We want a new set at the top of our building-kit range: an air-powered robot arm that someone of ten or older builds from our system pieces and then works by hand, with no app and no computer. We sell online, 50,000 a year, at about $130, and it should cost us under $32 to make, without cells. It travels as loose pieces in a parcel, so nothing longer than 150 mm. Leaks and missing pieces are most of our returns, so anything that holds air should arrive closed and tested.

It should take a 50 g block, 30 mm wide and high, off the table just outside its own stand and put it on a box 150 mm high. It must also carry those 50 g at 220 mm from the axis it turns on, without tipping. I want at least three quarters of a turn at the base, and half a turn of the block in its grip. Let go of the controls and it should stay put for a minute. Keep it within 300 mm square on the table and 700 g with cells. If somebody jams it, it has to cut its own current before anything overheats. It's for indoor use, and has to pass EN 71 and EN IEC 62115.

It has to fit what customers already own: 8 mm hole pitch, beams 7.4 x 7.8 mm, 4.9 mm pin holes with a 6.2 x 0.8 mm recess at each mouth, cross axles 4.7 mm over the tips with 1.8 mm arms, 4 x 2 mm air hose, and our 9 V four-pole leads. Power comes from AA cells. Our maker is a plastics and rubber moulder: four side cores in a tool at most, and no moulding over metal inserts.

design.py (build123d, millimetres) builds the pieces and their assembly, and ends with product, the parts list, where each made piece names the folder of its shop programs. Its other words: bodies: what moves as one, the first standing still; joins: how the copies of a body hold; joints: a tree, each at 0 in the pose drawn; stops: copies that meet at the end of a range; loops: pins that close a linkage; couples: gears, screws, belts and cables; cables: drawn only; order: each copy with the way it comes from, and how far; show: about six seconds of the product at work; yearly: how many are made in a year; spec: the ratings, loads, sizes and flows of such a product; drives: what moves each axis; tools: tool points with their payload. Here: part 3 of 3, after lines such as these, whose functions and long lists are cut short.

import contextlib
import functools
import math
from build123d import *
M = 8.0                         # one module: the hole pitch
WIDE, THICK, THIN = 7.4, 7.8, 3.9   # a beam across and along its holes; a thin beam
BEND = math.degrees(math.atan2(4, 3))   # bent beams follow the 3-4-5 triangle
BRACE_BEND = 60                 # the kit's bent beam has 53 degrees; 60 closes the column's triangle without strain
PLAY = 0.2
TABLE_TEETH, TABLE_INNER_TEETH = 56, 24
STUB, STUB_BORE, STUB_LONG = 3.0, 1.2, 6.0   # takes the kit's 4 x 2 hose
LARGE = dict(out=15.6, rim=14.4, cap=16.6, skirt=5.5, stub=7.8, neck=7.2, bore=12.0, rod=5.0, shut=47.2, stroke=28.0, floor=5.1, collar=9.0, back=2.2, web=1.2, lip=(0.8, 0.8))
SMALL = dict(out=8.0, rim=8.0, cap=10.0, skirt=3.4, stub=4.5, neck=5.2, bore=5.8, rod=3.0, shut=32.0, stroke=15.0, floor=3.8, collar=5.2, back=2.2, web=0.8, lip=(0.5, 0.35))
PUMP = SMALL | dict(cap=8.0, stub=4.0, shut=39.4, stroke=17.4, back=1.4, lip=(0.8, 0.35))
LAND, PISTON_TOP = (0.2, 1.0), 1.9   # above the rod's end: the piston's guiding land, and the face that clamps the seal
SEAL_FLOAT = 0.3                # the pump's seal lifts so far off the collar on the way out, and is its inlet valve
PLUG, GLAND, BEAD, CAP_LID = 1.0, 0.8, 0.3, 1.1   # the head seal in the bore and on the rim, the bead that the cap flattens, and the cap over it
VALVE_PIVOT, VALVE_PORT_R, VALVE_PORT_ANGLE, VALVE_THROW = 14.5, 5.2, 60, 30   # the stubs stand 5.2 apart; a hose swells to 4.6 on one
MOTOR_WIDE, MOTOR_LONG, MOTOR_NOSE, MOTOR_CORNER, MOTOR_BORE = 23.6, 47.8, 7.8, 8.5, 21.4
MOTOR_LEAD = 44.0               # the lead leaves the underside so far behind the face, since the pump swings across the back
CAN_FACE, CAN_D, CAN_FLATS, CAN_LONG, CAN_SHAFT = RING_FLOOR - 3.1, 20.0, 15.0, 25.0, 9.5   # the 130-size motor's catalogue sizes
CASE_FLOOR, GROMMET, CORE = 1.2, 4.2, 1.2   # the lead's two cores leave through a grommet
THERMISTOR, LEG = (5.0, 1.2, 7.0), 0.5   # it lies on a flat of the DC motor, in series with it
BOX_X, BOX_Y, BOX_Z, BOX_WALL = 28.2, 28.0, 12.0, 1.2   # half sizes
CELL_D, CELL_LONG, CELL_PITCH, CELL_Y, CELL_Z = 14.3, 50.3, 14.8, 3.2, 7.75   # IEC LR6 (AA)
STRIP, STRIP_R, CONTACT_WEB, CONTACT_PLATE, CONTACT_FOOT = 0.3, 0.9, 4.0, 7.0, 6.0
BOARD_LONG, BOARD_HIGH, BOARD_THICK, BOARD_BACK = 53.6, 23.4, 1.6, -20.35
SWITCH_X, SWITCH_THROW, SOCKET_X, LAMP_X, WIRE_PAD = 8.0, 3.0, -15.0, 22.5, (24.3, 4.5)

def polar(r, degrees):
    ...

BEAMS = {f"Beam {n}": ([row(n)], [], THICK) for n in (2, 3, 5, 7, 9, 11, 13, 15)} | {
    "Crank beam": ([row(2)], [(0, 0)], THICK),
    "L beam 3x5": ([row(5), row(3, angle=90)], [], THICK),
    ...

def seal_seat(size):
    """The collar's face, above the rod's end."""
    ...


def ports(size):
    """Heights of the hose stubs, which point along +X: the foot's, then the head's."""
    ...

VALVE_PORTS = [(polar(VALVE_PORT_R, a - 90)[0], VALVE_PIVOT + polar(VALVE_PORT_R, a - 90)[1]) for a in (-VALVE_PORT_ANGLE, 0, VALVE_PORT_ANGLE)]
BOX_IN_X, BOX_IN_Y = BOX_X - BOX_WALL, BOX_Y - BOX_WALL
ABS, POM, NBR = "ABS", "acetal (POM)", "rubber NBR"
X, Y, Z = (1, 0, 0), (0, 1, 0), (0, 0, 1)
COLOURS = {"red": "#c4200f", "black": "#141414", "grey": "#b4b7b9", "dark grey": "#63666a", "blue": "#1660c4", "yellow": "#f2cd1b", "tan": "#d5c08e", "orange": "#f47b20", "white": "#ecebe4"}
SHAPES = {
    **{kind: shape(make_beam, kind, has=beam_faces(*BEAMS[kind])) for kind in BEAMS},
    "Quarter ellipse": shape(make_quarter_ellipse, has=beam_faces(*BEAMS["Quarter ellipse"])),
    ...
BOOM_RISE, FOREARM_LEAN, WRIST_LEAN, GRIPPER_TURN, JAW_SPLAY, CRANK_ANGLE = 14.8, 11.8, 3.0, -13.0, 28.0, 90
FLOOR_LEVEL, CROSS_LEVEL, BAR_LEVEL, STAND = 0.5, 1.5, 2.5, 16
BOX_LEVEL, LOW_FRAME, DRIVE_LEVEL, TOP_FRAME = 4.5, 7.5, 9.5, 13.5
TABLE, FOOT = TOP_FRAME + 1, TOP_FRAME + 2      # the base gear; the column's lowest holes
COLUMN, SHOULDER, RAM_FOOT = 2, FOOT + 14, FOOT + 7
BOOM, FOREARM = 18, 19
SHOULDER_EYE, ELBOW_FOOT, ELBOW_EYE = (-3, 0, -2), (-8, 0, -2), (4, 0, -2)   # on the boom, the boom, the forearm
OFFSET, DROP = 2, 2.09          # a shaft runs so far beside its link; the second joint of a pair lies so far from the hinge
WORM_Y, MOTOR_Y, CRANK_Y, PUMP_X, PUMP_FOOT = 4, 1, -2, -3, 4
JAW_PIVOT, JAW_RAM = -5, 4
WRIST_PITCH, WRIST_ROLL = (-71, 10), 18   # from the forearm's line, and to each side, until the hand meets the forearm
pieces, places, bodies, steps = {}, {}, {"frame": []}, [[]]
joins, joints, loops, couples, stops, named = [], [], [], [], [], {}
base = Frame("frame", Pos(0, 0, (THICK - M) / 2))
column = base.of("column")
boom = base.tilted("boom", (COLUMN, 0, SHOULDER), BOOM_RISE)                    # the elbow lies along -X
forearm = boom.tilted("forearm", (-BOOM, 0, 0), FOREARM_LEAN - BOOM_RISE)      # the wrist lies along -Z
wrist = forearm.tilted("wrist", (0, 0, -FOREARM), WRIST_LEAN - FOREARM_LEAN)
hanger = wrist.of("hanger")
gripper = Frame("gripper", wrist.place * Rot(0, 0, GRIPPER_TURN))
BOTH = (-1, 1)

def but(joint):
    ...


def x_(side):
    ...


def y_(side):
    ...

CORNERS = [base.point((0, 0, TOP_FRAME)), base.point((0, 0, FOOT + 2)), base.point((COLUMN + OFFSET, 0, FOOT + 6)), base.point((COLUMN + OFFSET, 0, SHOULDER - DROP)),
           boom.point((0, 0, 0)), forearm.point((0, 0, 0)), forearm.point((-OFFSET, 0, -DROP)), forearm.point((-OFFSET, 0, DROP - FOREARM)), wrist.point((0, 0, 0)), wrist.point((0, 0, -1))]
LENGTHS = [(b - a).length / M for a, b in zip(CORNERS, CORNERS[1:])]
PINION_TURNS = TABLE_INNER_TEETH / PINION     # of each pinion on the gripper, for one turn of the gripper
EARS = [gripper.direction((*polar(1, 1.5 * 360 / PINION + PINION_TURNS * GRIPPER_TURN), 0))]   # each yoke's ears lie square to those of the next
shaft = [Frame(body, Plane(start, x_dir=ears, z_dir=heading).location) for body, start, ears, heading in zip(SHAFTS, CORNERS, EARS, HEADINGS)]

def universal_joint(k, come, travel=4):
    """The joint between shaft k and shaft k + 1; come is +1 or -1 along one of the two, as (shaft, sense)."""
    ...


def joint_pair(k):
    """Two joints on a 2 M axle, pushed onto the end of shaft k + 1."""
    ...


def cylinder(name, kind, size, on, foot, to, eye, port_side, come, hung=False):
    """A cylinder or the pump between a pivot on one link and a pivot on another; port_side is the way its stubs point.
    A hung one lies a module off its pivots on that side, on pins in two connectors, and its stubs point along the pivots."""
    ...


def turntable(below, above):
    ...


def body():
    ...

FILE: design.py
# ---------------------------------------------------------------- stand
def outrigger(sx, sy):
    """One quarter of the stand, round its corner block."""
    def at(x, y, z):
        return sx * x, sy * y, z

    out, ahead, flip = x_(sx), y_(sy), (0, 0, sx * sy)
    base.put("Corner block", "", at(4, 4, CROSS_LEVEL), flip, out)
    base.put("Beam 11", "black", at(3, 4, CROSS_LEVEL), "x", ahead, come=x_(-sx))
    for y in (STAND - 4, STAND - 2):
        base.put("Pin", "black", at(3.5, y, CROSS_LEVEL), "x", come=out)
    base.put("Four pin block", "", at(4, STAND - 3, CROSS_LEVEL), "x", "y", come=out)
    base.put("L beam 3x5", "black", at(4, STAND, FLOOR_LEVEL), flip, y_(-sy), come="-z")
    for x in (4, 6):
        base.put("Pin", "black", at(x, STAND, 1), come="z")
        base.put("Pin", "black", at(x, 4, 1), come="-z")
    base.put("Beam 13", "black", at(4, 4, FLOOR_LEVEL), "z", out, come="-z")
    base.put("Pin", "black", at(STAND - 4, 4, 1), come="z")
    base.put("L beam 3x5", "black", at(STAND, 4, CROSS_LEVEL), (0, 0, -sx * sy), x_(-sx), come="z")
    for y in (4, 6):
        base.put("Long pin", "blue", at(STAND, y, CROSS_LEVEL), come="z")
    base.put("Beam 2", "black", at(STAND, 5, FLOOR_LEVEL), "z", ahead, come="-z")
    if sx > 0:                      # an upright from the corner block takes the axle that stands out of the battery box
        base.put("Bearing pin", "", at(5, 5, CROSS_LEVEL), "x", "y", come=[(out, 2), ("z", 6)])
        base.put("Axle pin", "blue", at(5, 5, CROSS_LEVEL + 0.5), come="z")
        base.put("End eye", "black", at(5, 5, BOX_LEVEL - 1), "-z", "x", come="z")


def stand():
    for sy in BOTH:
        with base.group(("rear" if sy > 0 else "front") + " stand", y_(sy)):
            base.put("Beam 15", "black", (-7, sy * 3, CROSS_LEVEL), "y", "x")
            for sx in BOTH:
                for x in (1, 5):
                    base.put("Pin", "black", (sx * x, sy * 2.5, CROSS_LEVEL), "y", come=y_(-sy))
                with base.group(f"outrigger {sx} {sy}", y_(sy)):
                    outrigger(sx, sy)
            base.put("Beam 13", "black", (-6, sy * STAND, CROSS_LEVEL), "z", "x", come="z")
    for sx in BOTH:
        base.put("Beam 13", "black", (sx * STAND, -6, BAR_LEVEL), "z", "y", come="z", travel=2)


# ---------------------------------------------------------------- gripper and wrist
def hand():
    lugs = -4
    jaws = [gripper.sub((0, side, JAW_PIVOT), x_(side), (0, side * polar(1, JAW_SPLAY)[1], -polar(1, JAW_SPLAY)[0]), name) for side, name in zip(BOTH, ("front jaw", "rear jaw"))]
    jaws = [jaw.sub(axis="-z", run="x") for jaw in jaws]        # along X from the pivot; +Y is inward
    with hanger.group("wrist turntable"):
        ring = turntable(gripper.sub((0, 0, -3)), hanger.sub((0, 0, -3)))
    for x in (-1, 0, 1):
        gripper.put("Cross block 3", "black", (x, -1, lugs), "x", "y", come="-z")
    for y in BOTH:
        gripper.put("Axle 7", "grey", (0, y, lugs), "x", come="x")
        for x in (-2.75, -3.25, 2.75, 3.25):
            gripper.put("Thin beam 4", "", (x, y, lugs), "x", "-z", come=x_(x))
        gripper.put("Axle pin", "blue", (3.5, y, lugs - 3), "-x", come="x")
    # a sun on the shaft's end and two planets on the gripper run in the turntable's inner teeth, 4:1
    sun_shaft, teeth, planets = shaft[-1], (*polar(1, -PINION_TURNS * GRIPPER_TURN), 0), []
    for side, name in zip(BOTH, ("left pinion", "right pinion")):
        gripper.of(name).put("Smooth axle pin", "tan", (side, 0, lugs + 0.5), "z", teeth, "z")
        planets.append(gripper.of(name).put("Gear 8", "dark grey", (side, 0, -3), "z", teeth, "z"))
        gripper.hinge(name, name, (side, 0, lugs), "z")
        couples.append(dict(follows=name, drive="gripper turn", ratio=-PINION_TURNS, between=[planets[-1], ring], planet=True))
    sun = sun_shaft.put("Gear 8", "dark grey", (0, 0, 3), come="-z")
    sun_shaft.put("Axle 4", "black", (0, 0, 2.46), come="-z")
    gripper.hinge("sun shaft", sun_shaft.body, (0, 0, lugs), "z")
    couples.append(dict(follows="sun shaft", drive="right pinion", ratio=-1, between=[sun, planets[-1]]))
    tip, inward = (*(v / M for v in BEAMS["Bent beam"][1][-1]), 0), (*polar(1, BEND), 0)
    with gripper.group("jaws", "-z"):
        cylinder("gripper", "Small", SMALL, jaws[1], (JAW_RAM, 0, 0), jaws[0], (JAW_RAM, 0, 0), gripper.direction("-z"), None, hung=True)
        for jaw in jaws:
            with jaw.group(f"{jaw.body} tip", "x"):
                jaw.put("Axle 5", "grey", tip, "z", inward)
                jaw.put("Bush", "grey", tip, "z", inward, come="z")
                for side in BOTH:
                    jaw.put("Pad", "", Vector(tip) + (0, 0, side), "z", inward, come=(0, 0, side))
            for side in BOTH:
                jaw.put("Bent beam", "blue", (0, 0, side * 2), come=(0, 0, side))
    gears = []
    for jaw in jaws:
        jaw.put("Axle 9", "grey", (0, 0, 0), come="z")
        upright = (jaw.place.inverse() * Pos(jaw.place.position + gripper.direction("x"))).position
        gears.append([jaw.put("Gear 16", "", (0, 0, side * 4), upright, "x", come=(0, 0, side)) for side in BOTH])
    named["jaws"] = jaws
    gripper.hinge("jaws", jaws[0].body, (0, -1, JAW_PIVOT), "-x", range=jaw_range())
    gripper.hinge("rear jaw", jaws[1].body, (0, 1, JAW_PIVOT), "-x")
    couples.append(dict(follows="rear jaw", drive="jaws", ratio=-1, between=[gears[1][0], gears[0][1]]))

    # the hanger, which swings sideways in the wrist's frame on two smooth pins
    with hanger.group("hanger", "z"):
        for y in BOTH:
            hanger.put("Straight connector", "black", (0, y, -2), "x", "z", come=y_(y) if y > 0 else None)
        for side in BOTH:
            for y in BOTH:
                hanger.put("Axle pin", "blue", (side * 1.5, y, -2), x_(-side), come=x_(side))
            hanger.put("T beam", "", (side * 2, 0, 0), "x", "-z", come=x_(side))
    for side in BOTH:
        hanger.put("Long pin", "grey", (0, side * 2, -2), y_(side), come=y_(side))
        for x in BOTH:
            hanger.put("Axle pin", "grey", (x, side * 2.5, -2), y_(side), come=y_(side))
        for y in (2.75, 3.25):
            hanger.put("Thin beam 3", "grey", (-1, side * y, -2), "y", "x", come=y_(side))
    frame = wrist.put("Frame 5x7", "", (0, 0, 0), come="z")
    for side in BOTH:
        wrist.put("Smooth stop pin", "tan", (side * 3, 0, 0), x_(side), come=x_(side))
        named["wrist friction"] = [wrist.of("forearm").put("Pin", "black", (0, side * 2.5, 0), "y", come=y_(side)), frame]
    wrist.hinge("wrist roll", "hanger", (0, 0, 0), "x", range=[-WRIST_ROLL, WRIST_ROLL], after=but("wrist roll"))
    hanger.hinge("gripper turn", "gripper", (0, 0, -3), "z", after=but("gripper turn"))


def jaw_range():
    return [math.degrees(math.asin((span / 2 - M) / (JAW_RAM * M))) - JAW_SPLAY for span in (SMALL["shut"], SMALL["shut"] + SMALL["stroke"])]


def swing(hinge, foot, eye):
    a, b = (foot - hinge).length, (eye - hinge).length
    now, *ends = (math.degrees(math.acos((a * a + b * b - c * c) / (2 * a * b))) for c in ((eye - foot).length, LARGE["shut"], LARGE["shut"] + LARGE["stroke"]))
    return [end - now for end in ends]


# ---------------------------------------------------------------- forearm, boom, column: each from its shaft outward
def build_forearm():
    line = shaft[6]

    def down(modules):
        return 0, 0, modules - DROP

    with forearm.group("forearm core", "z"):
        line.put("Axle 8", "black", down(9.5))
        for sleeve, axle, side in ((5.5, 4.04, -1), (13.5, 14.96, 1)):
            line.put("Axle sleeve", "red", down(sleeve), come=(0, 0, side))
            line.put("Axle 3", "grey", down(axle), come=(0, 0, side))
        forearm.put("Straight connector", "red", (-OFFSET, 0, -4), "y", "x", come="z")
        with forearm.group("lower bearing", "-z"):
            forearm.put("Beam 3", "black", (-OFFSET, -1, -15), "z", "y")
            for side in BOTH:
                forearm.put("Axle pin", "red", (-OFFSET, side, -14.5), come="z")
            with forearm.group("forearm beam", "z"):
                forearm.put("Beam 13", "red", (0, 0, -4), "y", "-z")
                for z in (-5, -13, -14, -16):
                    forearm.put("Long pin", "blue", (0, 0, z), "y", come="y")
                for side in BOTH:
                    forearm.put("Double pin block", "red", (-OFFSET, side, -14), "z", "x", come=y_(side))
                    for z in (-13, -16):
                        forearm.put("Pin sleeve", "", (0, side * 1.5, z), "y", come=y_(side))
                        forearm.put("Pin", "black", (0, side * 2.5, z), "y", come=y_(side))
        with forearm.group("lever", "x"):
            forearm.put("L beam 2x4", "red", (0, 0, -2), "y", "x")
            for x, z in ((0, -2), (0, -3), (2, -2)):
                forearm.put("Long pin", "blue", (x, 0, z), "y", come="y")
            forearm.put("Axle 3", "grey", (3, 0, -2), "y", come="y")
        for side in BOTH:
            forearm.put("Beam 7", "red", (0, side, 0), "y", "-z", come=y_(side))
            forearm.put("Axle 2", "red", (-OFFSET, side * 1.5, -4), "y", come=y_(side))
        for z in (-4, -6):
            forearm.put("Axle 5", "grey", (0, 0, z), "y", come="y")
        for y in (-1.75, -2.25, 1.75, 2.25):
            forearm.put("Thin L beam", "", (0, y, -4), "y", "-z", come=y_(y))
    for side in BOTH:
        forearm.put("Beam 7", "red", (0, side * 3, -13), "y", "-z", come=y_(side))
        forearm.put("Pin", "black", (0, side * 1.5, 0), "y", come=y_(side))      # friction pins leave the elbow no play
    forearm.hinge("forearm shaft", line.body, (-OFFSET, 0, -4), "-z")
    # no drive: the gripper hangs by its weight, and the friction pins hold it only while it is near plumb
    forearm.hinge("wrist", "wrist", (0, 0, -FOREARM), "y", range=[end + FOREARM_LEAN - WRIST_LEAN for end in WRIST_PITCH], after=but("wrist"), holds_by=named["wrist friction"])


def build_boom():
    line = shaft[4]
    with boom.group("boom core", "x"):
        line.put("Axle 9", "grey", (0, 0, 8))
        for s, side in ((5, -1), (11, 1)):
            boom.put("Bearing pin", "", (-s, 0, 0), "y", "z", come=x_(-side))
        for sleeve, colour, axle, long, side in ((3.5, "grey", 2, 3, -1), (12.5, "red", 15, 5, 1)):
            line.put("Axle sleeve", colour, (0, 0, sleeve), come=(0, 0, side))
            line.put(f"Axle {long}", "grey", (0, 0, axle), come=(0, 0, side))
        boom.put("Bearing pin", "", (-2, 0, 0), "y", "z", come="x")
        boom.put("Hose clip", "", (-15, 0, 0), "x", "z", come="z")
        boom.put("Straight connector", "red", (-16, 0, 0), "y", "z", come="-x")
        for side in BOTH:
            come = y_(side)
            boom.put("Beam 15", "red", (0, side, 0), "y", "-x", come)
            boom.put("Smooth pin", "black", (0, side * 1.5, 0), "y", come=come)
            for s in (12, 14):
                boom.put("Pin", "black", (-s, side * 1.5, 0), "y", come=come)
            for s in (3, 7, 8, 10):
                boom.put("Axle pin", "blue", (-s, side * 1.5, 0), come, come=come)
            boom.put("Axle pin", "blue", (-16, side * 1.5, 0), y_(-side), come=come)
            boom.put("Half bush", "grey", (-15, side * 1.25, 0), "y", come=come)
            boom.put("Axle pin", "red", (-15, side * 1.5, 0), y_(-side), come=come)
    for side in BOTH:
        boom.put("Beam 7", "red", (-12, side * 2, 0), "y", "-x", come=y_(side))
    cylinder("elbow", "Large", LARGE, boom, ELBOW_FOOT, forearm, ELBOW_EYE, boom.direction("-z"), "y")
    forearm.put("Long pin", "blue", ELBOW_EYE, "y", come="y")
    boom.put("Axle 4", "black", ELBOW_FOOT, "y", come="y")
    for side in BOTH:
        forearm.put("Beam 3", "red", (2, side, -2), "y", "x", come=y_(side))
        boom.put("Bush", "red", Vector(ELBOW_FOOT) + y_(side), "y", come=y_(side))
        boom.put("Thin L beam", "", (ELBOW_FOOT[0], side * 1.75, 0), "-y", "-x", come=y_(side))
    boom.hinge("boom shaft", line.body, (-2, 0, 0), "-x")
    boom.hinge("elbow", "forearm", (-BOOM, 0, 0), "y", range=swing(forearm.point((0, 0, 0)), boom.point(ELBOW_FOOT), forearm.point(ELBOW_EYE)))


def build_column():
    upright, diagonal, back = shaft[2], shaft[1], COLUMN + OFFSET
    with column.group("column core", "-z"):
        upright.put("Axle 5", "grey", (0, 0, LENGTHS[2] / 2))
        upright.put("Axle sleeve", "red", (0, 0, 2.5), come="z")
        column.put("Beam 7", "red", (back, -3, SHOULDER - 4), "z", "y", come="z")
        universal_joint(1, (2, -1))
        diagonal.put("Axle 4", "black", (0, 0, LENGTHS[1] / 2), come="-z")
        diagonal.put("Half bush", "grey", (0, 0, LENGTHS[1] / 2 + 0.75), come="-z")
        column.put("Straight connector", "black", (COLUMN, 0, FOOT + 4), "y", (1, 0, -1), come=(-1, 0, -1))
        diagonal.put("Half bush", "grey", (0, 0, LENGTHS[1] / 2 - 0.75), come="-z")
        universal_joint(0, (1, -1))
    cylinder("shoulder", "Large", LARGE, column, (0, 0, RAM_FOOT), boom, SHOULDER_EYE, column.direction("-x"), "y")
    boom.put("Axle 4", "black", SHOULDER_EYE, "y", come="y")
    column.put("Axle 3", "grey", (0, 0, RAM_FOOT), "y", come="y")

    # the brace runs from the foot's front hole to the column's seventh
    chord = math.degrees(math.atan2(6, 4))
    lean = chord - math.degrees(math.asin(2 * polar(1, BRACE_BEND)[1] / math.hypot(4, 6)))
    long_leg, short_leg = [(polar(1, a)[0], 0, polar(1, a)[1]) for a in (lean + 180, lean + BRACE_BEND)]
    column.put("Brace beam", "", (COLUMN, 0, FOOT + 6), "-y", long_leg, come="-y")
    column.put("Axle 5", "grey", (COLUMN, 0, FOOT + 6), "y", long_leg, come="y")
    column.put("Axle 3", "grey", (-COLUMN, 0, FOOT), "y", short_leg, come="y")
    for side in BOTH:
        come = y_(side)
        boom.put("Bush", "red", Vector(SHOULDER_EYE) + come, "y", come=come)
        boom.put("Quarter ellipse", "black", (SHOULDER_EYE[0], side * 1.75, 0), "-y", "-x", come)
        column.put("Bush", "red", (COLUMN, side, FOOT + 6), "y", long_leg, come)
        column.put("Half bush", "grey", (0, side * 0.75, RAM_FOOT), "y", come=come)
        column.put("Quarter ellipse", "red", (COLUMN, side * 1.25, RAM_FOOT), "-y", "z", come)
        column.put("Beam 5", "red", (-COLUMN, side, FOOT), "y", "x", come)
        column.put("Pin", "black", (COLUMN, side * 1.5, FOOT), "y", come=come)
        column.put("Axle pin", "blue", (COLUMN, side * 1.5, FOOT + 4), y_(-side), (1, 0, -1), come)
        column.put("Beam 15", "red", (COLUMN, side * 2, FOOT), "y", "z", come)
        column.put("Axle 2", "red", (COLUMN, side * 2, RAM_FOOT), "y", come=come)
        column.put("Thin beam 3", "red", (COLUMN, side * 2.75, RAM_FOOT), "y", "z", come)
        column.put("Axle 2", "black", (COLUMN, side * 2, RAM_FOOT + 2), "y", come=come)
        column.put("Pin", "black", (back, side * 3, SHOULDER - 3.5), come="z")
        column.put("Double pin block", "red", (COLUMN, side * 3, SHOULDER - 3), "y", "x", come="z")
        column.put("Pin", "black", (COLUMN + 1, side * 3, SHOULDER - 2.5), come="z")
        column.put("Cross block 2", "red", (COLUMN, side * 3, SHOULDER - 2), "y", "x", come="z")
    column.put("Axle 7", "grey", (COLUMN, 0, SHOULDER - 3), "y", come="y")
    column.put("Axle 8", "grey", (COLUMN, 0.5, SHOULDER - 2), "y", come="y")
    column.put("End eye", "red", (COLUMN, 5, SHOULDER - 2), "-y", "x", come="y")
    column.hinge("diagonal shaft", diagonal.body, (COLUMN, 0, FOOT + 4), (1, 0, 1))
    column.hinge("column shaft", upright.body, (back, 0, SHOULDER - 4), "z")
    column.hinge("shoulder", "boom", (COLUMN, 0, SHOULDER), "y", range=swing(boom.point((0, 0, 0)), column.point((0, 0, RAM_FOOT)), boom.point(SHOULDER_EYE)))


def arm():
    hand()
    joint_pair(7)
    build_forearm()
    joint_pair(5)
    build_boom()
    joint_pair(3)
    build_column()


def kit_joins():
    """Every pin snaps into the holes that it passes; every axle is pressed into the cross holes that it passes."""
    found = {"pin": [], "hole": [], "axle": [], "socket": []}
    for name, spots in places.items():
        for k, place in enumerate(spots):
            for kind, at, axis, long in SHAPES[pieces[name][0]]["has"]:
                ends = [tuple((place * Pos(Vector(at) + Vector(axis) * (side * long / 2))).position) for side in BOTH]
                found[kind].append((f"{name}-{k + 1}", *ends, long))
    pairs = {}
    for inner, outer, how in (("pin", "hole", "snap"), ("axle", "socket", "press")):
        for peg, a, b, long in found[inner]:
            line = [(q - p) / long for p, q in zip(a, b)]
            for seat, c, d, _ in found[outer]:
                if math.dist(a, c) < long + 2 * M:
                    s, t = (sum((q - p) * u for p, q, u in zip(a, end, line)) for end in (c, d))
                    in_line = all(math.dist(a, end) ** 2 - v * v < 0.01 for end, v in ((c, s), (d, t)))
                    if in_line and min(max(s, t), long) - max(min(s, t), 0) > 2:
                        pairs[peg, seat] = how
    return [[*pair, how] for pair, how in pairs.items()]


def from_the_ground(unordered):
    """The joints, each after the one that carries it."""
    ordered, reached = [], ["frame"]
    for body_name in reached:
        ordered += [j for j in unordered if j["on"] == body_name]
        reached += [j["moves"] for j in unordered if j["on"] == body_name]
    return ordered


with base.group("body", "z"):
    body()
stand()
with base.group("arm", "z", 8):
    arm()
for x in BOTH:
    column.put("Axle 5", "grey", (x, 0, FOOT), "y", come="-y", travel=6)


# ================================================================ hoses and wires
HOSE, WIRE = 4.0, 1.0
WORKING_BAR = 2.8
MOST_BAR = 4.1                  # there is no relief valve: the pump's dead space ends its delivery here
CIRCUITS = ("shoulder", "elbow", "gripper")


def via(frame, *points):
    """Stations in a link's modules; six numbers are a point and the way through it."""
    return [(frame.body, frame.point(p[:3]), frame.direction(p[3:]) if p[3:] else None) for p in points]


def on_stub(frame, root, out):
    """A hose's first two stations: the root and the tip of a stub, in millimetres."""
    return via(frame, *[(*((Vector(root) + Vector(out) * reach) / M), *out) for reach in (0.6, STUB_LONG - 0.3)])


def valve_port(name, k):
    return on_stub(named[f"{name} valve"], (*VALVE_PORTS[k], THICK / 2), Z)


def ram_port(name, k):
    size = named[name]["size"]
    return on_stub(named[name]["frame"], (size["stub"], 0, ports(size)[k]), X)


def tee_port(k, out):
    return on_stub(named["tees"][k], Vector(out) * 2, out)


def into(stations):
    return [(body_name, point, -heading) for body_name, point, heading in stations[::-1]]


def cable(colour, *stretches, d=HOSE):
    stations = [station for stretch in stretches for station in stretch]
    through = []
    for k, (body_name, point, heading) in enumerate(stations):
        if heading is None:
            heading = ((point - stations[k - 1][1]).normalized() + (stations[k + 1][1] - point).normalized()).normalized()
        through.append([body_name, list(point), list(heading)])
    return {"d": d, "finish": f"{COLOURS[colour]} plastic", "through": through}


def twin_lead(*stretches):
    """Two cores side by side, which lie flat where the lead ends: one on the motor's terminal, the other short of it on the thermistor's leg."""
    cores, beside = [cable("black", d=CORE) for _ in BOTH], Vector(Y)
    for body_name, point, heading in cable("black", *stretches)["through"][::-1]:
        beside = (beside - Vector(heading) * beside.dot(Vector(heading))).normalized()
        for core, side in zip(cores, BOTH):
            core["through"].insert(0, [body_name, list(Vector(point) + beside * (side * CORE / 2)), heading])
    end = cores[1]["through"][-1]
    end[1] = list(Vector(end[1]) - Vector(end[2]) * (THERMISTOR[1] + LEG) / 2)
    return cores


def in_box(*points):
    return via(named["box"], *[(*(Vector(p[:3]) / M), *p[3:]) for p in points])

def cell_wire(side):
    """From the first cell of the upper layer, or the last of the lower one, to its pad on the board."""
    x, z = side * (BOX_IN_X - 0.8), side * 1.4
    return cable("red" if side > 0 else "black", in_box((x, CELL_Y - CELL_PITCH / 2 - CONTACT_WEB / 2, z, 0, -1, 0), (x, -14.5, z, 0, -1, 0), (side * WIRE_PAD[0], BOARD_BACK, side * WIRE_PAD[1], 0, -1, 0)), d=WIRE)


def layer_wire():
    """Joins the two layers of cells through the hole in the floor."""
    x, y = BOX_IN_X - 0.8, BOX_IN_Y - 1.6
    start = CELL_Y + CELL_PITCH / 2 + CONTACT_WEB / 2
    return cable("black", in_box((-x, start, 1.4, 0, 1, 0), (-x, y - 3.5, 1.4, 0, 1, 0), (3.5 - x, y, 1.4, 1, 0, 0), (-4, y, 2, 1, 0, 0), (0, y, 0, 1, 0, -2), (4, y, -2, 1, 0, 0), (x - 3.5, y, -1.4, 1, 0, 0), (x, y - 3.5, -1.4, 0, -1, 0), (x, start, -1.4, 0, -1, 0)), d=WIRE)


# Supply: one 9 V rail from six AA cells in series, 0.3 A at the motor's rated torque and 0.85 A with it stalled.
# It passes the board's 1.1 A resettable fuse, which guards against a short, and the centre-off reversing switch, which is also the stop:
# all of the socket is dead at centre. The lead takes it to the compressor's motor through a thermistor on the motor's can,
# which trips at 0.7 A, and sooner as the can warms. There are no brakes, encoders or sensors.
# Air: the pump draws along its rod and past its floating seal, and feeds the middle port of each valve through a duckbill and two tees;
# the outer ports go to that valve's cylinder.
# The hoses between the valves turn on a radius of only 5 to 7 mm, as the valves' spacing asks.
cables = [
    # pump to the first tee
    cable("blue", ram_port("pump", 0), into(tee_port(0, Y))),
    # first tee to the shoulder valve
    cable("blue", tee_port(0, (-1, 0, 0)), via(base, (-2.7, -0.15, 12.05), (-2, -1.1, 11.8), (-1.35, -2.7, 11.5), (-1.15, -4.1, 12)), into(valve_port("shoulder", 1))),
    # tee to tee
    cable("blue", tee_port(0, X), via(base, (-2.5, 6.1, 11.9), (-0.8, 6.7, 11.1), (1.4, 6.1, 10.8), (2.75, 4.7, 11.4)), into(tee_port(1, X))),
    # second tee to the elbow valve
    cable("blue", tee_port(1, Y), via(base, (0.85, -1.35, 12.05), (1.55, -2.8, 11.2), (2, -3.8, 11.7), (1.75, -4.3, 12.05)), into(valve_port("elbow", 1))),
    # second tee to the gripper valve
    cable("blue", tee_port(1, (-1, 0, 0)), via(base, (2.95, -0.75, 11.8), (2.95, -2.4, 10.2), (4.1, -4.55, 9.3), (5.7, -4.5, 10.85)), into(valve_port("gripper", 1))),
    # shoulder, to raise
    cable("grey", valve_port("shoulder", 0),
          via(base, (-0.65, -4.05, 11.45), (-0.15, -2.35, 11.4), (0.55, 0.1, 12.55), (0.6, 2.4, 11.75), (-0.3, 4.8, 10.2), (-2.6, 6.2, 9.5), (-4.8, 5.8, 10.2), (-6, 3.95, 12.45), (-6.1, 2.3, 15.6)),
          via(column, (-5.2, 0.9, 19.3), (-3.8, 0.3, 21.3)),
          into(ram_port("shoulder", 0))),
    # shoulder, to lower
    cable("black", valve_port("shoulder", 2),
          via(base, (-0.75, -3.85, 12.3), (-0.95, -2.15, 11.25), (-1.45, 0.05, 12.25), (-1.5, 2.55, 11.75), (-1.8, 4.6, 10.1), (-4, 5.45, 8.55), (-7.4, 5.8, 8.9), (-9.6, 6.3, 11.1), (-10.7, 5.3, 16.2)),
          via(column, (-9.6, 2.9, 21.7), (-7.6, 1.5, 24.8), (-5.4, 0.6, 26.2)),
          into(ram_port("shoulder", 1))),
    # elbow, to open
    cable("grey", valve_port("elbow", 0),
          via(base, (2.3, -4.1, 11.45), (2.5, -1.85, 11.4), (2.05, 0.2, 12.4), (2.2, 2.05, 12.6), (2.75, 4.4, 12.15), (3.25, 5.6, 12.8), (3.6, 6.2, 15.5)),
          via(column, (2.7, 5.2, 22), (2, 5, 27.5, 0, 0, 1), (0.6, 5.4, 30.7)),
          via(boom, (-4.2, 6.3, 1.6), (-6.5, 7.1, 1), (-8.5, 7.2, -0.3), (-9.6, 6.4, -2.3), (-9.3, 3.9, -5.5), (-8.6, 1.4, -5.8)),
          into(ram_port("elbow", 0))),
    # elbow, to close
    cable("black", valve_port("elbow", 2),
          via(base, (2.3, -3.7, 12.15), (1.85, -2.3, 11.4), (1.35, 0.15, 12.65), (1.15, 2.3, 12.5), (1.75, 4.15, 10.4), (3.6, 4.5, 9.3), (5.5, 3.8, 10.2), (6, 3, 12.5, 0, 0, 1)),
          via(column, (5.3, 2.5, 19), (4, 2, 25.5, 0, 0, 1), (3.5, 2.4, 28.1), (1.6, 3.1, 29.3)),
          via(boom, (-3.7, 3.3, -1.8), (-7.2, 3, -4), (-10, 2.6, -5.4), (-11.7, 1.3, -5.6)),
          into(ram_port("elbow", 1))),
    # gripper, to close
    cable("grey", valve_port("gripper", 0),
          via(base, (7.7, -4.9, 12.1), (9.6, -4.4, 13.6), (10.4, -3.1, 16.2)),
          via(column, (9.2, -2, 19), (6.6, -1.8, 21.4), (4, -2, 25.5, 0, 0, 1), (3.6, -2, 28.1)),
          via(boom, (-0.7, -1.6, 1.3), (-3.9, -1, 1.7), (-7.9, -0.7, 1.6), (-11.7, -0.5, 1.3), (-15, -0.5, 1, -1, 0, 0), (-17.6, -1.2, 0.9)),
          via(forearm, (-1.5, -2.6, 0.3), (-2.8, -4.3, -1.7), (-2.9, -5.3, -4.7), (-1.9, -5.7, -9.1)),
          via(gripper, (5.3, -2.5, -5.6)),
          into(ram_port("gripper", 1))),
    # gripper, to open
    cable("black", valve_port("gripper", 2),
          via(base, (7.6, -4.4, 12.4), (9.6, -3.6, 13.6), (10.3, -2.5, 15.4)),
          via(column, (9.1, -0.9, 18.6), (7, -0.8, 21.1), (4, -1, 25.5, 0, 0, 1), (3.6, -0.9, 28.4)),
          via(boom, (-0.8, -0.4, 1.4), (-3.9, 0.3, 1.8), (-8, 0.5, 2), (-11.8, 0.5, 1.6), (-15, 0.5, 1, -1, 0, 0), (-17.9, 0.6, 0.9)),
          via(forearm, (-2.4, 1.6, -1.9), (-3.3, 2.9, -5.5), (-2.1, 4.1, -9.7), (0.5, 4.7, -13.2)),
          via(gripper, (5.2, 3.7, -4.6), (4.6, 2.1, -7.3)),
          into(ram_port("gripper", 0))),
    *twin_lead(in_box((SOCKET_X - M + PLAY / 2, -BOX_Y - 3.3, -4, -1, 0, 0)),
               via(base, (-4.7, -4, 3.5), (-6.6, -4.1, 3.4), (-7.9, -4.2, 4.8), (-7.6, -4.4, 6.9), (-6.05, -4.15, 8.1), (-5.25, -3.25, 8.5),
                   (-5.2, -1.9, 8.45), (-4.8, -1, 7.7), (-3.8, -1, 6.85), (-2.6, -0.7, 6.8), (-2.05, 0.2, 6.85)),
               via(named["motor"]["frame"], *[(0, -y / M, -MOTOR_LEAD / M, *Y) for y in (MOTOR_WIDE / 2 + 1, CAN_FLATS / 2)])),
    cell_wire(1),
    cell_wire(-1),
    layer_wire(),
]
# ================================================================ colours
ONE_COLOUR = {
    "black": ["Crank beam", "Thin beam 4", "Thin L beam", "Hose clip", "Double bevel gear", "Turntable top", "Large cap", "Small cap", "Pump cap", "Thermistor", "Large rod eye", "Small rod eye", "Pump rod eye", "Valve lever", "Switch body", "Switch stem", "Socket"],
    "red": ["Brace beam", "Pin sleeve"],
    "dark grey": ["Turntable base", "Valve case", "Valve lid", "Motor nose", "Hatch", "Motor plug"],
    "orange": ["Slider", "First carrier", "Output carrier"],
    "white": ["Large piston", "Small piston", "Pump piston", "Ring gear", "Planet gear", "Sun gear"],
    "tan": ["Bevel gear"],
}
NOT_PLASTIC = {NBR: "black rubber", "rubber EPDM": "black rubber", "silicone": "red rubber", "stainless steel 304": "stainless steel", "steel DC01": "zinc steel", "steel C45": "steel", "phosphor bronze": "nickel", "spring steel": "nickel", "FR4": "green plastic"}
CRANK_RPM = 275                 # at the motor's rated torque; 400 unloaded
PUMP_VOIDS, CRANK_PLAY, CRANK_GIVE = 0.75, 0.5, 0.13   # what adds to the pump's dead length: ducts and gaps, play in its bearings, and mm a newton
GREASED = 0.1                   # friction of a rod and a piston in their guides
GRAMS = {"Cell": 23, "Motor can": 17, "Motor rotor": 0.8, "Thermistor": 0.1, "Check valve": 0.01, "Switch body": 0.6, "Switch stem": 0.1, "Socket": 0.6, "Motor plug": 4}


def piece_entry(name):
    piece, colour = pieces[name]
    kind = SHAPES[piece]
    colour = colour or next((c for c, members in ONE_COLOUR.items() if piece in members), "grey")
    entry = {"material": kind["material"], "finish": NOT_PLASTIC.get(kind["material"], f"{COLOURS[colour]} plastic")} if kind["material"] else {}
    if kind["bought"]:
        return entry | {"bought": kind["bought"]} | ({"grams": GRAMS[piece]} if piece in GRAMS else {})
    return entry | {"folder": piece.lower().replace(" ", "_")} | ({"set": True} if piece == "Box shell" else {})


def copies(name):
    return [place * SHAPES[pieces[name][0]]["make"]() for place in places[name]]


def area(d):
    return math.pi / 4 * d ** 2


def force(name, bar):
    """What a cylinder works with, in newtons: the arm's two lift by pushing, and the gripper's grips by pulling.
    The lips press with 4 N in the small one and 11 N in the large, so that, greased, they take a tenth at most.
    The gripper's hangs a module off its pivots, and loses more in its two guides, most when they are nearest."""
    size, pulls = named[name]["size"], name == "gripper"
    guides = seal_seat(size) + size["back"] + PLUG + GLAND + CAP_LID / 2 - sum(LAND) / 2
    return round(0.9 * bar / 10 * (area(size["bore"]) - area(size["rod"]) * pulls) / (1 + pulls * 2 * GREASED * M / guides), 1)


def pace(name, bar=WORKING_BAR):
    """How fast the pump moves a cylinder against that pressure, in mm a second; at 1 bar it is four times as fast as at the working pressure."""
    dead = (PUMP_FOOT - CRANK_Y - 1) * M - PUMP["shut"] + PUMP_VOIDS
    drawn = 2 * M + dead - CRANK_PLAY - SEAL_FLOAT
    left = dead + CRANK_PLAY + CRANK_GIVE * area(PUMP["bore"]) * bar / 10
    return round(area(PUMP["bore"]) * (drawn / (1 + bar) - left) * CRANK_RPM / 60 / area(named[name]["size"]["bore"]), 1)


def valve_flow(name, sense):
    """From the supply port to the port that the thrown lever opens."""
    mouths = [list(named[f"{name} valve"].point(Vector(*VALVE_PORTS[k], THICK / 2 + STUB_LONG - 0.5) / M)) for k in (1, 1 + sense)]
    return {"of": "air", "bar": WORKING_BAR, "in": mouths[0], "out": mouths[1], "open": {f"{name} valve": sense * VALVE_THROW}, "shut": {f"{name} valve": 0}, "bore": 0.8}


def pick_and_place():
    """With the compressor running, each step first throws the valves of the cylinders that it moves. Strokes are in millimetres."""
    now = {"switch": SWITCH_THROW, "crank": 0, "worm": 0, "wrist": 0, "wrist roll": 0, "gripper turn": 0, "shoulder stroke": 0, "elbow stroke": 0, "gripper stroke": 0}
    extends = {"shoulder": -VALVE_THROW, "elbow": -VALVE_THROW, "gripper": VALVE_THROW}
    show = []
    for seconds, goal in (
        (1.0, {"gripper stroke": -12}),
        (1.5, {"shoulder stroke": 19, "elbow stroke": 10, "wrist": -60}),
        (1.7, {"worm": -100 * TABLE_TEETH, "gripper turn": 90}),
        (1.2, {"shoulder stroke": 4, "elbow stroke": 3, "wrist": -13}),
        (0.9, {"gripper stroke": 0}),
    ):
        travel = {name: goal.get(f"{name} stroke", now[f"{name} stroke"]) - now[f"{name} stroke"] for name in CIRCUITS}
        levers = {f"{name} valve": extends[name] * ((mm > 0) - (mm < 0)) for name, mm in travel.items()}
        for time, change in ((0.2, levers), (seconds, goal)):
            now = now | change | {"crank": now["crank"] + 240 * time}
            show.append({"move": now, "seconds": time})
    return show


if __name__ == "__main__":
    assembly = Compound(children=[
        *copies("Axle 2 black"),  # Axle 2 black
        *copies("Axle 2 blue"),  # Axle 2 blue
        *copies("Axle 2 red"),  # Axle 2 red
        *copies("Axle 3 grey"),  # Axle 3 grey
        *copies("Axle 4 black"),  # Axle 4 black
        *copies("Axle 4 grey"),  # Axle 4 grey
        *copies("Axle 5 grey"),  # Axle 5 grey
        *copies("Axle 6 black"),  # Axle 6 black
        *copies("Axle 7 grey"),  # Axle 7 grey
        *copies("Axle 8 black"),  # Axle 8 black
        *copies("Axle 8 grey"),  # Axle 8 grey
        *copies("Axle 9 grey"),  # Axle 9 grey
        *copies("Axle pin blue"),  # Axle pin blue
        *copies("Axle pin grey"),  # Axle pin grey
        *copies("Axle pin red"),  # Axle pin red
        *copies("Axle sleeve grey"),  # Axle sleeve grey
        *copies("Axle sleeve red"),  # Axle sleeve red
        *copies("Axle sleeve yellow"),  # Axle sleeve yellow
        *copies("Beam 11 black"),  # Beam 11 black
        *copies("Beam 13 black"),  # Beam 13 black
        *copies("Beam 13 red"),  # Beam 13 red
        *copies("Beam 15 black"),  # Beam 15 black
        *copies("Beam 15 red"),  # Beam 15 red
        *copies("Beam 2 black"),  # Beam 2 black
        *copies("Beam 2 red"),  # Beam 2 red
        *copies("Beam 3 black"),  # Beam 3 black
        *copies("Beam 3 red"),  # Beam 3 red
        *copies("Beam 5 dark grey"),  # Beam 5 dark grey
        *copies("Beam 5 red"),  # Beam 5 red
        *copies("Beam 7 dark grey"),  # Beam 7 dark grey
        *copies("Beam 7 red"),  # Beam 7 red
        *copies("Beam 9 red"),  # Beam 9 red
        *copies("Bearing pin"),  # Bearing pin
        *copies("Bent beam blue"),  # Bent beam blue
        *copies("Bent beam red"),  # Bent beam red
        *copies("Bevel gear"),  # Bevel gear
        *copies("Box shell"),  # Box shell
        *copies("Brace beam"),  # Brace beam
        *copies("Bridge contact"),  # Bridge contact
        *copies("Bush grey"),  # Bush grey
        *copies("Bush red"),  # Bush red
        *copies("Cell"),  # Cell
        *copies("Cell spring"),  # Cell spring
        *copies("Check valve"),  # Check valve
        *copies("Corner block"),  # Corner block
        *copies("Crank beam"),  # Crank beam
        *copies("Crank beam red"),  # Crank beam red
        *copies("Cross block 2 red"),  # Cross block 2 red
        *copies("Cross block 3 black"),  # Cross block 3 black
        *copies("Double bevel gear"),  # Double bevel gear
        *copies("Double pin block red"),  # Double pin block red
        *copies("End contact"),  # End contact
        *copies("End eye black"),  # End eye black
        *copies("End eye red"),  # End eye red
        *copies("First carrier"),  # First carrier
        *copies("Four pin block"),  # Four pin block
        *copies("Frame 5x11"),  # Frame 5x11
        *copies("Frame 5x7"),  # Frame 5x7
        *copies("Gear 16"),  # Gear 16
        *copies("Gear 24"),  # Gear 24
        *copies("Gear 8 dark grey"),  # Gear 8 dark grey
        *copies("Grommet"),  # Grommet
        *copies("Half bush grey"),  # Half bush grey
        *copies("Half bush red"),  # Half bush red
        *copies("Hatch"),  # Hatch
        *copies("Hose clip"),  # Hose clip
        *copies("Joint cross"),  # Joint cross
        *copies("L beam 2x4 red"),  # L beam 2x4 red
        *copies("L beam 3x5 black"),  # L beam 3x5 black
        *copies("L beam 3x5 red"),  # L beam 3x5 red
        *copies("Large barrel yellow"),  # Large barrel yellow
        *copies("Large cap"),  # Large cap
        *copies("Large head seal"),  # Large head seal
        *copies("Large piston"),  # Large piston
        *copies("Large piston rod"),  # Large piston rod
        *copies("Large piston seal"),  # Large piston seal
        *copies("Large rod eye"),  # Large rod eye
        *copies("Long pin blue"),  # Long pin blue
        *copies("Long pin grey"),  # Long pin grey
        *copies("Motor can"),  # Motor can
        *copies("Motor case"),  # Motor case
        *copies("Motor nose"),  # Motor nose
        *copies("Motor plug"),  # Motor plug
        *copies("Motor rotor"),  # Motor rotor
        *copies("Output carrier"),  # Output carrier
        *copies("Pad"),  # Pad
        *copies("Pin black"),  # Pin black
        *copies("Pin sleeve"),  # Pin sleeve
        *copies("Planet gear"),  # Planet gear
        *copies("Pump barrel blue"),  # Pump barrel blue
        *copies("Pump cap"),  # Pump cap
        *copies("Pump piston"),  # Pump piston
        *copies("Pump piston rod"),  # Pump piston rod
        *copies("Pump piston seal"),  # Pump piston seal
        *copies("Pump rod eye"),  # Pump rod eye
        *copies("Quarter ellipse black"),  # Quarter ellipse black
        *copies("Quarter ellipse red"),  # Quarter ellipse red
        *copies("Ring gear"),  # Ring gear
        *copies("Slider"),  # Slider
        *copies("Small barrel yellow"),  # Small barrel yellow
        *copies("Small cap"),  # Small cap
        *copies("Small head seal"),  # Small head seal
        *copies("Small piston"),  # Small piston
        *copies("Small piston rod"),  # Small piston rod
        *copies("Small piston seal"),  # Small piston seal
        *copies("Small rod eye"),  # Small rod eye
        *copies("Smooth axle pin tan"),  # Smooth axle pin tan
        *copies("Smooth pin black"),  # Smooth pin black
        *copies("Smooth pin tan"),  # Smooth pin tan
        *copies("Smooth stop pin tan"),  # Smooth stop pin tan
        *copies("Socket"),  # Socket
        *copies("Stop pin black"),  # Stop pin black
        *copies("Stop pin red"),  # Stop pin red
        *copies("Straight connector black"),  # Straight connector black
        *copies("Straight connector grey"),  # Straight connector grey
        *copies("Straight connector red"),  # Straight connector red
        *copies("Sun gear"),  # Sun gear
        *copies("Switch board"),  # Switch board
        *copies("Switch body"),  # Switch body
        *copies("Switch stem"),  # Switch stem
        *copies("T beam"),  # T beam
        *copies("Tee"),  # Tee
        *copies("Thermistor"),  # Thermistor
        *copies("Thin L beam"),  # Thin L beam
        *copies("Thin beam 2 blue"),  # Thin beam 2 blue
        *copies("Thin beam 2 red"),  # Thin beam 2 red
        *copies("Thin beam 3 grey"),  # Thin beam 3 grey
        *copies("Thin beam 3 red"),  # Thin beam 3 red
        *copies("Thin beam 4"),  # Thin beam 4
        *copies("Triple block red"),  # Triple block red
        *copies("Turntable base"),  # Turntable base
        *copies("Turntable top"),  # Turntable top
        *copies("Valve case"),  # Valve case
        *copies("Valve lever"),  # Valve lever
        *copies("Valve lid"),  # Valve lid
        *copies("Valve seal"),  # Valve seal
        *copies("Worm"),  # Worm
        *copies("Yoke"),  # Yoke
    ])

product = {
    "name": "Pneumatic brick-built robotic arm",
    "yearly": 50000,
    "pieces": {name: piece_entry(name) for name in pieces},
    "bodies": bodies,
    "joins": joins + kit_joins(),
    "joints": from_the_ground(joints),
    "loops": loops,
    "couples": couples,
    "stops": stops,
    "cables": cables,
    "order": steps[0],
    "drives": [                 # the base and the gripper turn by hand, at their knobs
        *[{"joint": f"{name} stroke", "by": named[name]["by"], "rated": force(name, WORKING_BAR), "peak": force(name, MOST_BAR), "speed": pace(name)} for name in CIRCUITS],
        {"joint": "crank", "by": named["motor"]["by"], "rated": 0.036, "peak": 0.11, "speed": 6 * CRANK_RPM},
    ],
    "tools": [{"on": "Pad-1", "at": list(gripper.point((0, 0, -13))), "payload_kg": 0.05}],
    "show": pick_and_place(),
    "spec": {
        "grams": 600,
        "volts": 9,
        "flows": [valve_flow(name, sense) for name in CIRCUITS for sense in BOTH],
    },
}
